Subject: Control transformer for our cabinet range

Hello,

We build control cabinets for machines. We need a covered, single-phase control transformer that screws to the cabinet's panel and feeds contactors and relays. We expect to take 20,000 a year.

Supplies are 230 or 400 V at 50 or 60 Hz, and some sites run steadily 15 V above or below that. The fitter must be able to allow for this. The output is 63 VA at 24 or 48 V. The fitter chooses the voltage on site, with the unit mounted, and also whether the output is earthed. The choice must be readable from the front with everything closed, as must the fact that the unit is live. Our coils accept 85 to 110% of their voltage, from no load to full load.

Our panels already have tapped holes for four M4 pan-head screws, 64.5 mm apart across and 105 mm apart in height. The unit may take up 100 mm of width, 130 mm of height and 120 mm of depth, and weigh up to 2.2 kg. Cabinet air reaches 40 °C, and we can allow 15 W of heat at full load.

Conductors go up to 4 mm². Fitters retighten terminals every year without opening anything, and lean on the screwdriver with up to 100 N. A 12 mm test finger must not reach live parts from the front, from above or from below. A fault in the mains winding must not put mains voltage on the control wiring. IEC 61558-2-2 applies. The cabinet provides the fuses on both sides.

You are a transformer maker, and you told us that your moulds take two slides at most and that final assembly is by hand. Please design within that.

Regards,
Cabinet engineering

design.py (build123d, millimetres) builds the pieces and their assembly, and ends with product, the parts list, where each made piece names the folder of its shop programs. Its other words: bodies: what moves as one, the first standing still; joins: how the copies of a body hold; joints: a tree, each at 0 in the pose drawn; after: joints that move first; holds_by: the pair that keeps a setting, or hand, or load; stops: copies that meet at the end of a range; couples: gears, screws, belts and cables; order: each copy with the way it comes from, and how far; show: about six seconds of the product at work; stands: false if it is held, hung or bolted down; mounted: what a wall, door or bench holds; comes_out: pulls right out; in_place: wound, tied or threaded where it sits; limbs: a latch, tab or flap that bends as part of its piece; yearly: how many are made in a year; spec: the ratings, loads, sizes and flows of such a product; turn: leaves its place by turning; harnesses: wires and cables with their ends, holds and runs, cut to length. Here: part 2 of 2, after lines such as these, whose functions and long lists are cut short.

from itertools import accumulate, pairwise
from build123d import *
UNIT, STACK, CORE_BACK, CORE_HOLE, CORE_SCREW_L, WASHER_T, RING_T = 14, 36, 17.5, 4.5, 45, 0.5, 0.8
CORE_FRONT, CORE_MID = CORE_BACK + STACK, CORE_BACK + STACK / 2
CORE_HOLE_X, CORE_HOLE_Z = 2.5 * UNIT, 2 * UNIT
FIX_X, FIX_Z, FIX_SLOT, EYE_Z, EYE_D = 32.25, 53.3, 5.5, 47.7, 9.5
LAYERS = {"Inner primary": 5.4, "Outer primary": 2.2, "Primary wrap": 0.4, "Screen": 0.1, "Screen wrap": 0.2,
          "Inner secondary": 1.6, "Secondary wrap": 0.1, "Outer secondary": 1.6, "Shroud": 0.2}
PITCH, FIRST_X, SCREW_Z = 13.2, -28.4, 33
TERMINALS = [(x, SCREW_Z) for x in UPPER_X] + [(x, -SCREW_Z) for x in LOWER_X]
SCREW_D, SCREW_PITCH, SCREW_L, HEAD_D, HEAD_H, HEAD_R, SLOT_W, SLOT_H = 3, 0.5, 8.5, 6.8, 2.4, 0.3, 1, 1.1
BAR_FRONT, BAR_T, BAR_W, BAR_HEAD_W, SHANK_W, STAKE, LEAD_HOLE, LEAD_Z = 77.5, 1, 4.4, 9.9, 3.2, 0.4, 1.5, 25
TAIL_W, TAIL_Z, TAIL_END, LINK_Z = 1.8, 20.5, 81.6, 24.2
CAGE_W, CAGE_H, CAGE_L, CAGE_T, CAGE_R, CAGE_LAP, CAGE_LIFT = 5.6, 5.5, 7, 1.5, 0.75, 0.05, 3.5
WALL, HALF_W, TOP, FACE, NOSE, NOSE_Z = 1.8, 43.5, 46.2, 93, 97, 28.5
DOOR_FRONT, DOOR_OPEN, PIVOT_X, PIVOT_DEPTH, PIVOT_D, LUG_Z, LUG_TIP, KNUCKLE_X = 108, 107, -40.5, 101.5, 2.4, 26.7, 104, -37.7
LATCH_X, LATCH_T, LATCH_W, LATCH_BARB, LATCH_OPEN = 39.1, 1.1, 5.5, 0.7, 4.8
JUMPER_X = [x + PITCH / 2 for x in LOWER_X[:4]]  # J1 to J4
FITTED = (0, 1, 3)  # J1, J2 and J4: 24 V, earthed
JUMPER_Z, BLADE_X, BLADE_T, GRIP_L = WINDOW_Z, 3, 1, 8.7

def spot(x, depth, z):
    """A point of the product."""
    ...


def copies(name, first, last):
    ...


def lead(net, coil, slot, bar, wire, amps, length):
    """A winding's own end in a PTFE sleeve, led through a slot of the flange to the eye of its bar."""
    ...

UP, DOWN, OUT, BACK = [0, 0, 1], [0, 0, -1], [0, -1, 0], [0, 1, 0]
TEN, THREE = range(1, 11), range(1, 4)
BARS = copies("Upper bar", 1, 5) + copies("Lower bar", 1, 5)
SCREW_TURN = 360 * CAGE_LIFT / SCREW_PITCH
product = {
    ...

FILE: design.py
    "joints": [
        {"name": "door", "type": "hinge", "on": "frame", "moves": "door", "at": spot(PIVOT_X, PIVOT_DEPTH, 0), "axis": DOWN,
         "range": [0, DOOR_OPEN], "after": {"latch": LATCH_OPEN}, "holds_by": ["Door-1", "Cover-1"]},
        # A jumper is held by two forks, and can be moved over to J3 for 48 V
        *[{"name": f"jumper {n}", "type": "slide", "on": "frame", "moves": f"jumper {n}", "at": spot(JUMPER_X[i], NOSE, JUMPER_Z), "axis": OUT,
           "range": [0, 12], "comes_out": True, "after": {"latch": LATCH_OPEN, "door": DOOR_OPEN},
           "holds_by": [f"Contact-{2 * i + 1}", f"Jumper bridge-{n}"]} for n, i in zip(THREE, FITTED)],
        # A screw also floats 0.2 between its bar and the carrier's front wall
        *[{"name": f"screw {n}", "type": "hinge", "on": "frame", "moves": f"screw {n}", "at": spot(x, BAR_FRONT, z), "axis": BACK,
           "range": [0, SCREW_TURN]} for n, (x, z) in zip(TEN, TERMINALS)],
        *[{"name": f"cage {n}", "type": "slide", "on": "frame", "moves": f"cage {n}", "at": spot(x, BAR_FRONT, z), "axis": OUT,
           "range": [0, CAGE_LIFT]} for n, (x, z) in zip(TEN, TERMINALS)],
    ],
    "couples": [{"follows": f"cage {n}", "drive": f"screw {n}", "ratio": SCREW_PITCH / 360, "between": [f"Cage-{n}", f"Terminal screw-{n}"]} for n in TEN],
    "stops": [
        *[{"joint": "door", "at": angle, "between": ["Door-1", "Cover-1"]} for angle in (0, DOOR_OPEN)],
        *[{"joint": f"jumper {n}", "at": 0, "between": [f"Jumper grip-{n}", "Cover-1"]} for n in THREE],
        *[{"joint": f"cage {n}", "at": 0, "between": [f"Cage-{n}", "Upper carrier-1" if n <= 5 else "Lower carrier-1"]} for n in TEN],
        *[{"joint": f"cage {n}", "at": CAGE_LIFT, "between": [f"Cage-{n}", bar]} for n, bar in zip(TEN, BARS)],
    ],
    "harnesses": [
        lead("+15V", "Inner primary", 0, 1, "AWG24 PTFE grey", 0.32, 37),
        lead("0V", "Inner primary", 1, 2, "AWG24 PTFE blue", 0.32, 31),
        lead("-15V", "Inner primary", 2, 3, "AWG24 PTFE white", 0.34, 29),
        lead("230V", "Inner primary", 3, 4, "AWG24 PTFE brown", 0.34, 27),
        lead("230V", "Outer primary", 4, 4, "AWG24 PTFE brown", 0.19, 24),
        lead("400V", "Outer primary", 5, 5, "AWG24 PTFE black", 0.19, 32),
        lead("PE", "Screen", 0, 1, "AWG20 PTFE green-yellow", 0, 26),
        lead("S1", "Inner secondary", 1, 2, "AWG20 PTFE red", 1.32, 18),  # with the lamp
        lead("S3", "Outer secondary", 2, 3, "AWG20 PTFE orange", 1.31, 12),
        lead("S2", "Inner secondary", 4, 4, "AWG20 PTFE red", 1.32, 16),
        lead("S4", "Outer secondary", 5, 5, "AWG20 PTFE orange", 1.31, 20),
        {"name": "Earth link", "after": "Lock washer-1",  # its bare ring goes on before the screw; PTFE bears the varnish oven and the hot core
         "ends": {"core": {"on": "Earth screw-1", "by": "ring M4", "at": spot(0, CORE_FRONT + WASHER_T, -CORE_HOLE_Z), "out": [-1, 0, 0], "row": OUT},
                  "bar": {"on": "Lower bar-1", "by": "solder", "at": spot(FIRST_X, BAR_FRONT - BAR_T, -LINK_Z), "out": BACK, "after": "Carrier screw-4"}},
         "runs": [["core", 31, "bar"]], "wires": [["PE", "core.1", "bar.1", "0.75 mm2 PTFE green-yellow"]]},
    ],
    "order": [
        {"put": ["Bobbin-1"]},
        *[{"put": [f"{name}-1"], "in_place": "wound"} for name in ("Upper margin", "Lower margin", *LAYERS)],
        {"put": ["E stack-1"], "from": DOWN, "travel": 60},
        {"put": ["I stack-1"], "from": UP, "travel": 20},
        {"put": ["Lock washer-1"], "from": OUT, "travel": 20},
        {"put": ["Earth screw-1"], "from": OUT, "travel": 60},
        {"put": ["Lock washer-2"], "from": BACK, "travel": 20},
        {"put": ["Earth nut-1"], "from": BACK, "travel": 20},
        {"put": ["Back plate-1"], "from": BACK, "travel": 45},  # all so far is then impregnated and the steel painted
        *[step for row, clamps, s, first in (("Upper", TEN[:5], 1, 1), ("Lower", TEN[5:], -1, 3)) for step in (
            *[{"group": f"clamp {n}", "steps": [
                {"put": [BARS[n - 1]]},
                {"put": [f"Cage-{n}"], "path": [[0, 0.2 - CAGE_LIFT, 0], [0, 0, -20 * s]]},
                {"put": [f"Terminal screw-{n}"], "from": OUT, "travel": 12}]} for n in clamps],
            {"group": f"{row.lower()} terminals", "steps": [
                {"put": [f"{row} carrier-1"]},
                *[{"put": [f"@clamp {n}"], "from": [0, 0, s], "travel": 25} for n in clamps]]},
            {"put": [f"@{row.lower()} terminals"], "from": OUT, "travel": 45},
            {"put": copies("Carrier screw", first, first + 1), "from": BACK, "travel": 65})],
        {"group": "board", "steps": [
            {"put": ["Link board-1"]},
            {"put": copies("Lamp", 1, 2) + ["Lamp resistor-1"], "from": OUT, "travel": 6},
            {"put": copies("Contact", 1, 8), "from": OUT, "travel": 6}]},
        {"put": ["@board"], "from": OUT, "travel": 15},
        {"put": copies("Board screw", 1, 2), "from": OUT, "travel": 20},  # tightened before the bars' tails are soldered
        {"group": "cover", "steps": [{"put": ["Cover-1"]}, {"put": ["Light pipe-1"], "from": BACK, "travel": 80}]},
        {"put": ["@cover"], "from": OUT, "travel": 70},
        *[step for n in THREE for step in (  # the grip is moulded round the bridge, not pushed on
            {"group": f"jumper {n}", "steps": [{"put": [f"Jumper bridge-{n}"]}, {"put": [f"Jumper grip-{n}"], "from": OUT, "travel": 12}]},
            {"put": [f"@jumper {n}"], "from": OUT, "travel": 20})],
        {"put": ["Door-1"], "turn": {"at": spot(PIVOT_X, PIVOT_DEPTH, LUG_Z), "axis": [-1, 0, 0], "angle": 8}, "path": [[0, -0.3, -2], [0, -20, 0]]},
        {"put": ["Hot sign-1"], "from": OUT, "travel": 10},
    ],
    "show": [
        {"move": {"latch": LATCH_OPEN}, "seconds": 0.3},
        {"move": {"door": DOOR_OPEN}, "seconds": 1},
        {"move": {"jumper 2": 12, "jumper 3": 12}, "seconds": 0.7},
        {"move": {"jumper 2": 0, "jumper 3": 0}, "seconds": 0.7},
        {"move": {"door": 0}, "seconds": 1},
        {"move": {"latch": 0}, "seconds": 0.2},
        {"move": {f"screw {n}": 1080 for n in (2, 4, 6, 7, 10)}, "seconds": 1.3},
        {"light": True, "seconds": 1},
    ],
    "stands": False,
    "mounted": ["Back plate-1"],
    # The volts are those of the 400 V supply, the amps and watts (VA) those of the 24 V output
    "spec": {"volts": 400, "amps": 2.63, "hz": 50, "watts": 63, "watts_lost": 10, "cooling": "AN", "ip": 20,
             "size": [89, 108, 116], "grams": 1970,
             "mates": [["E stack-1", "EI core 84"], ["Bobbin-1", "EI bobbin 84"], ["Back plate-1", f"holes {2 * FIX_X}"]]},
}
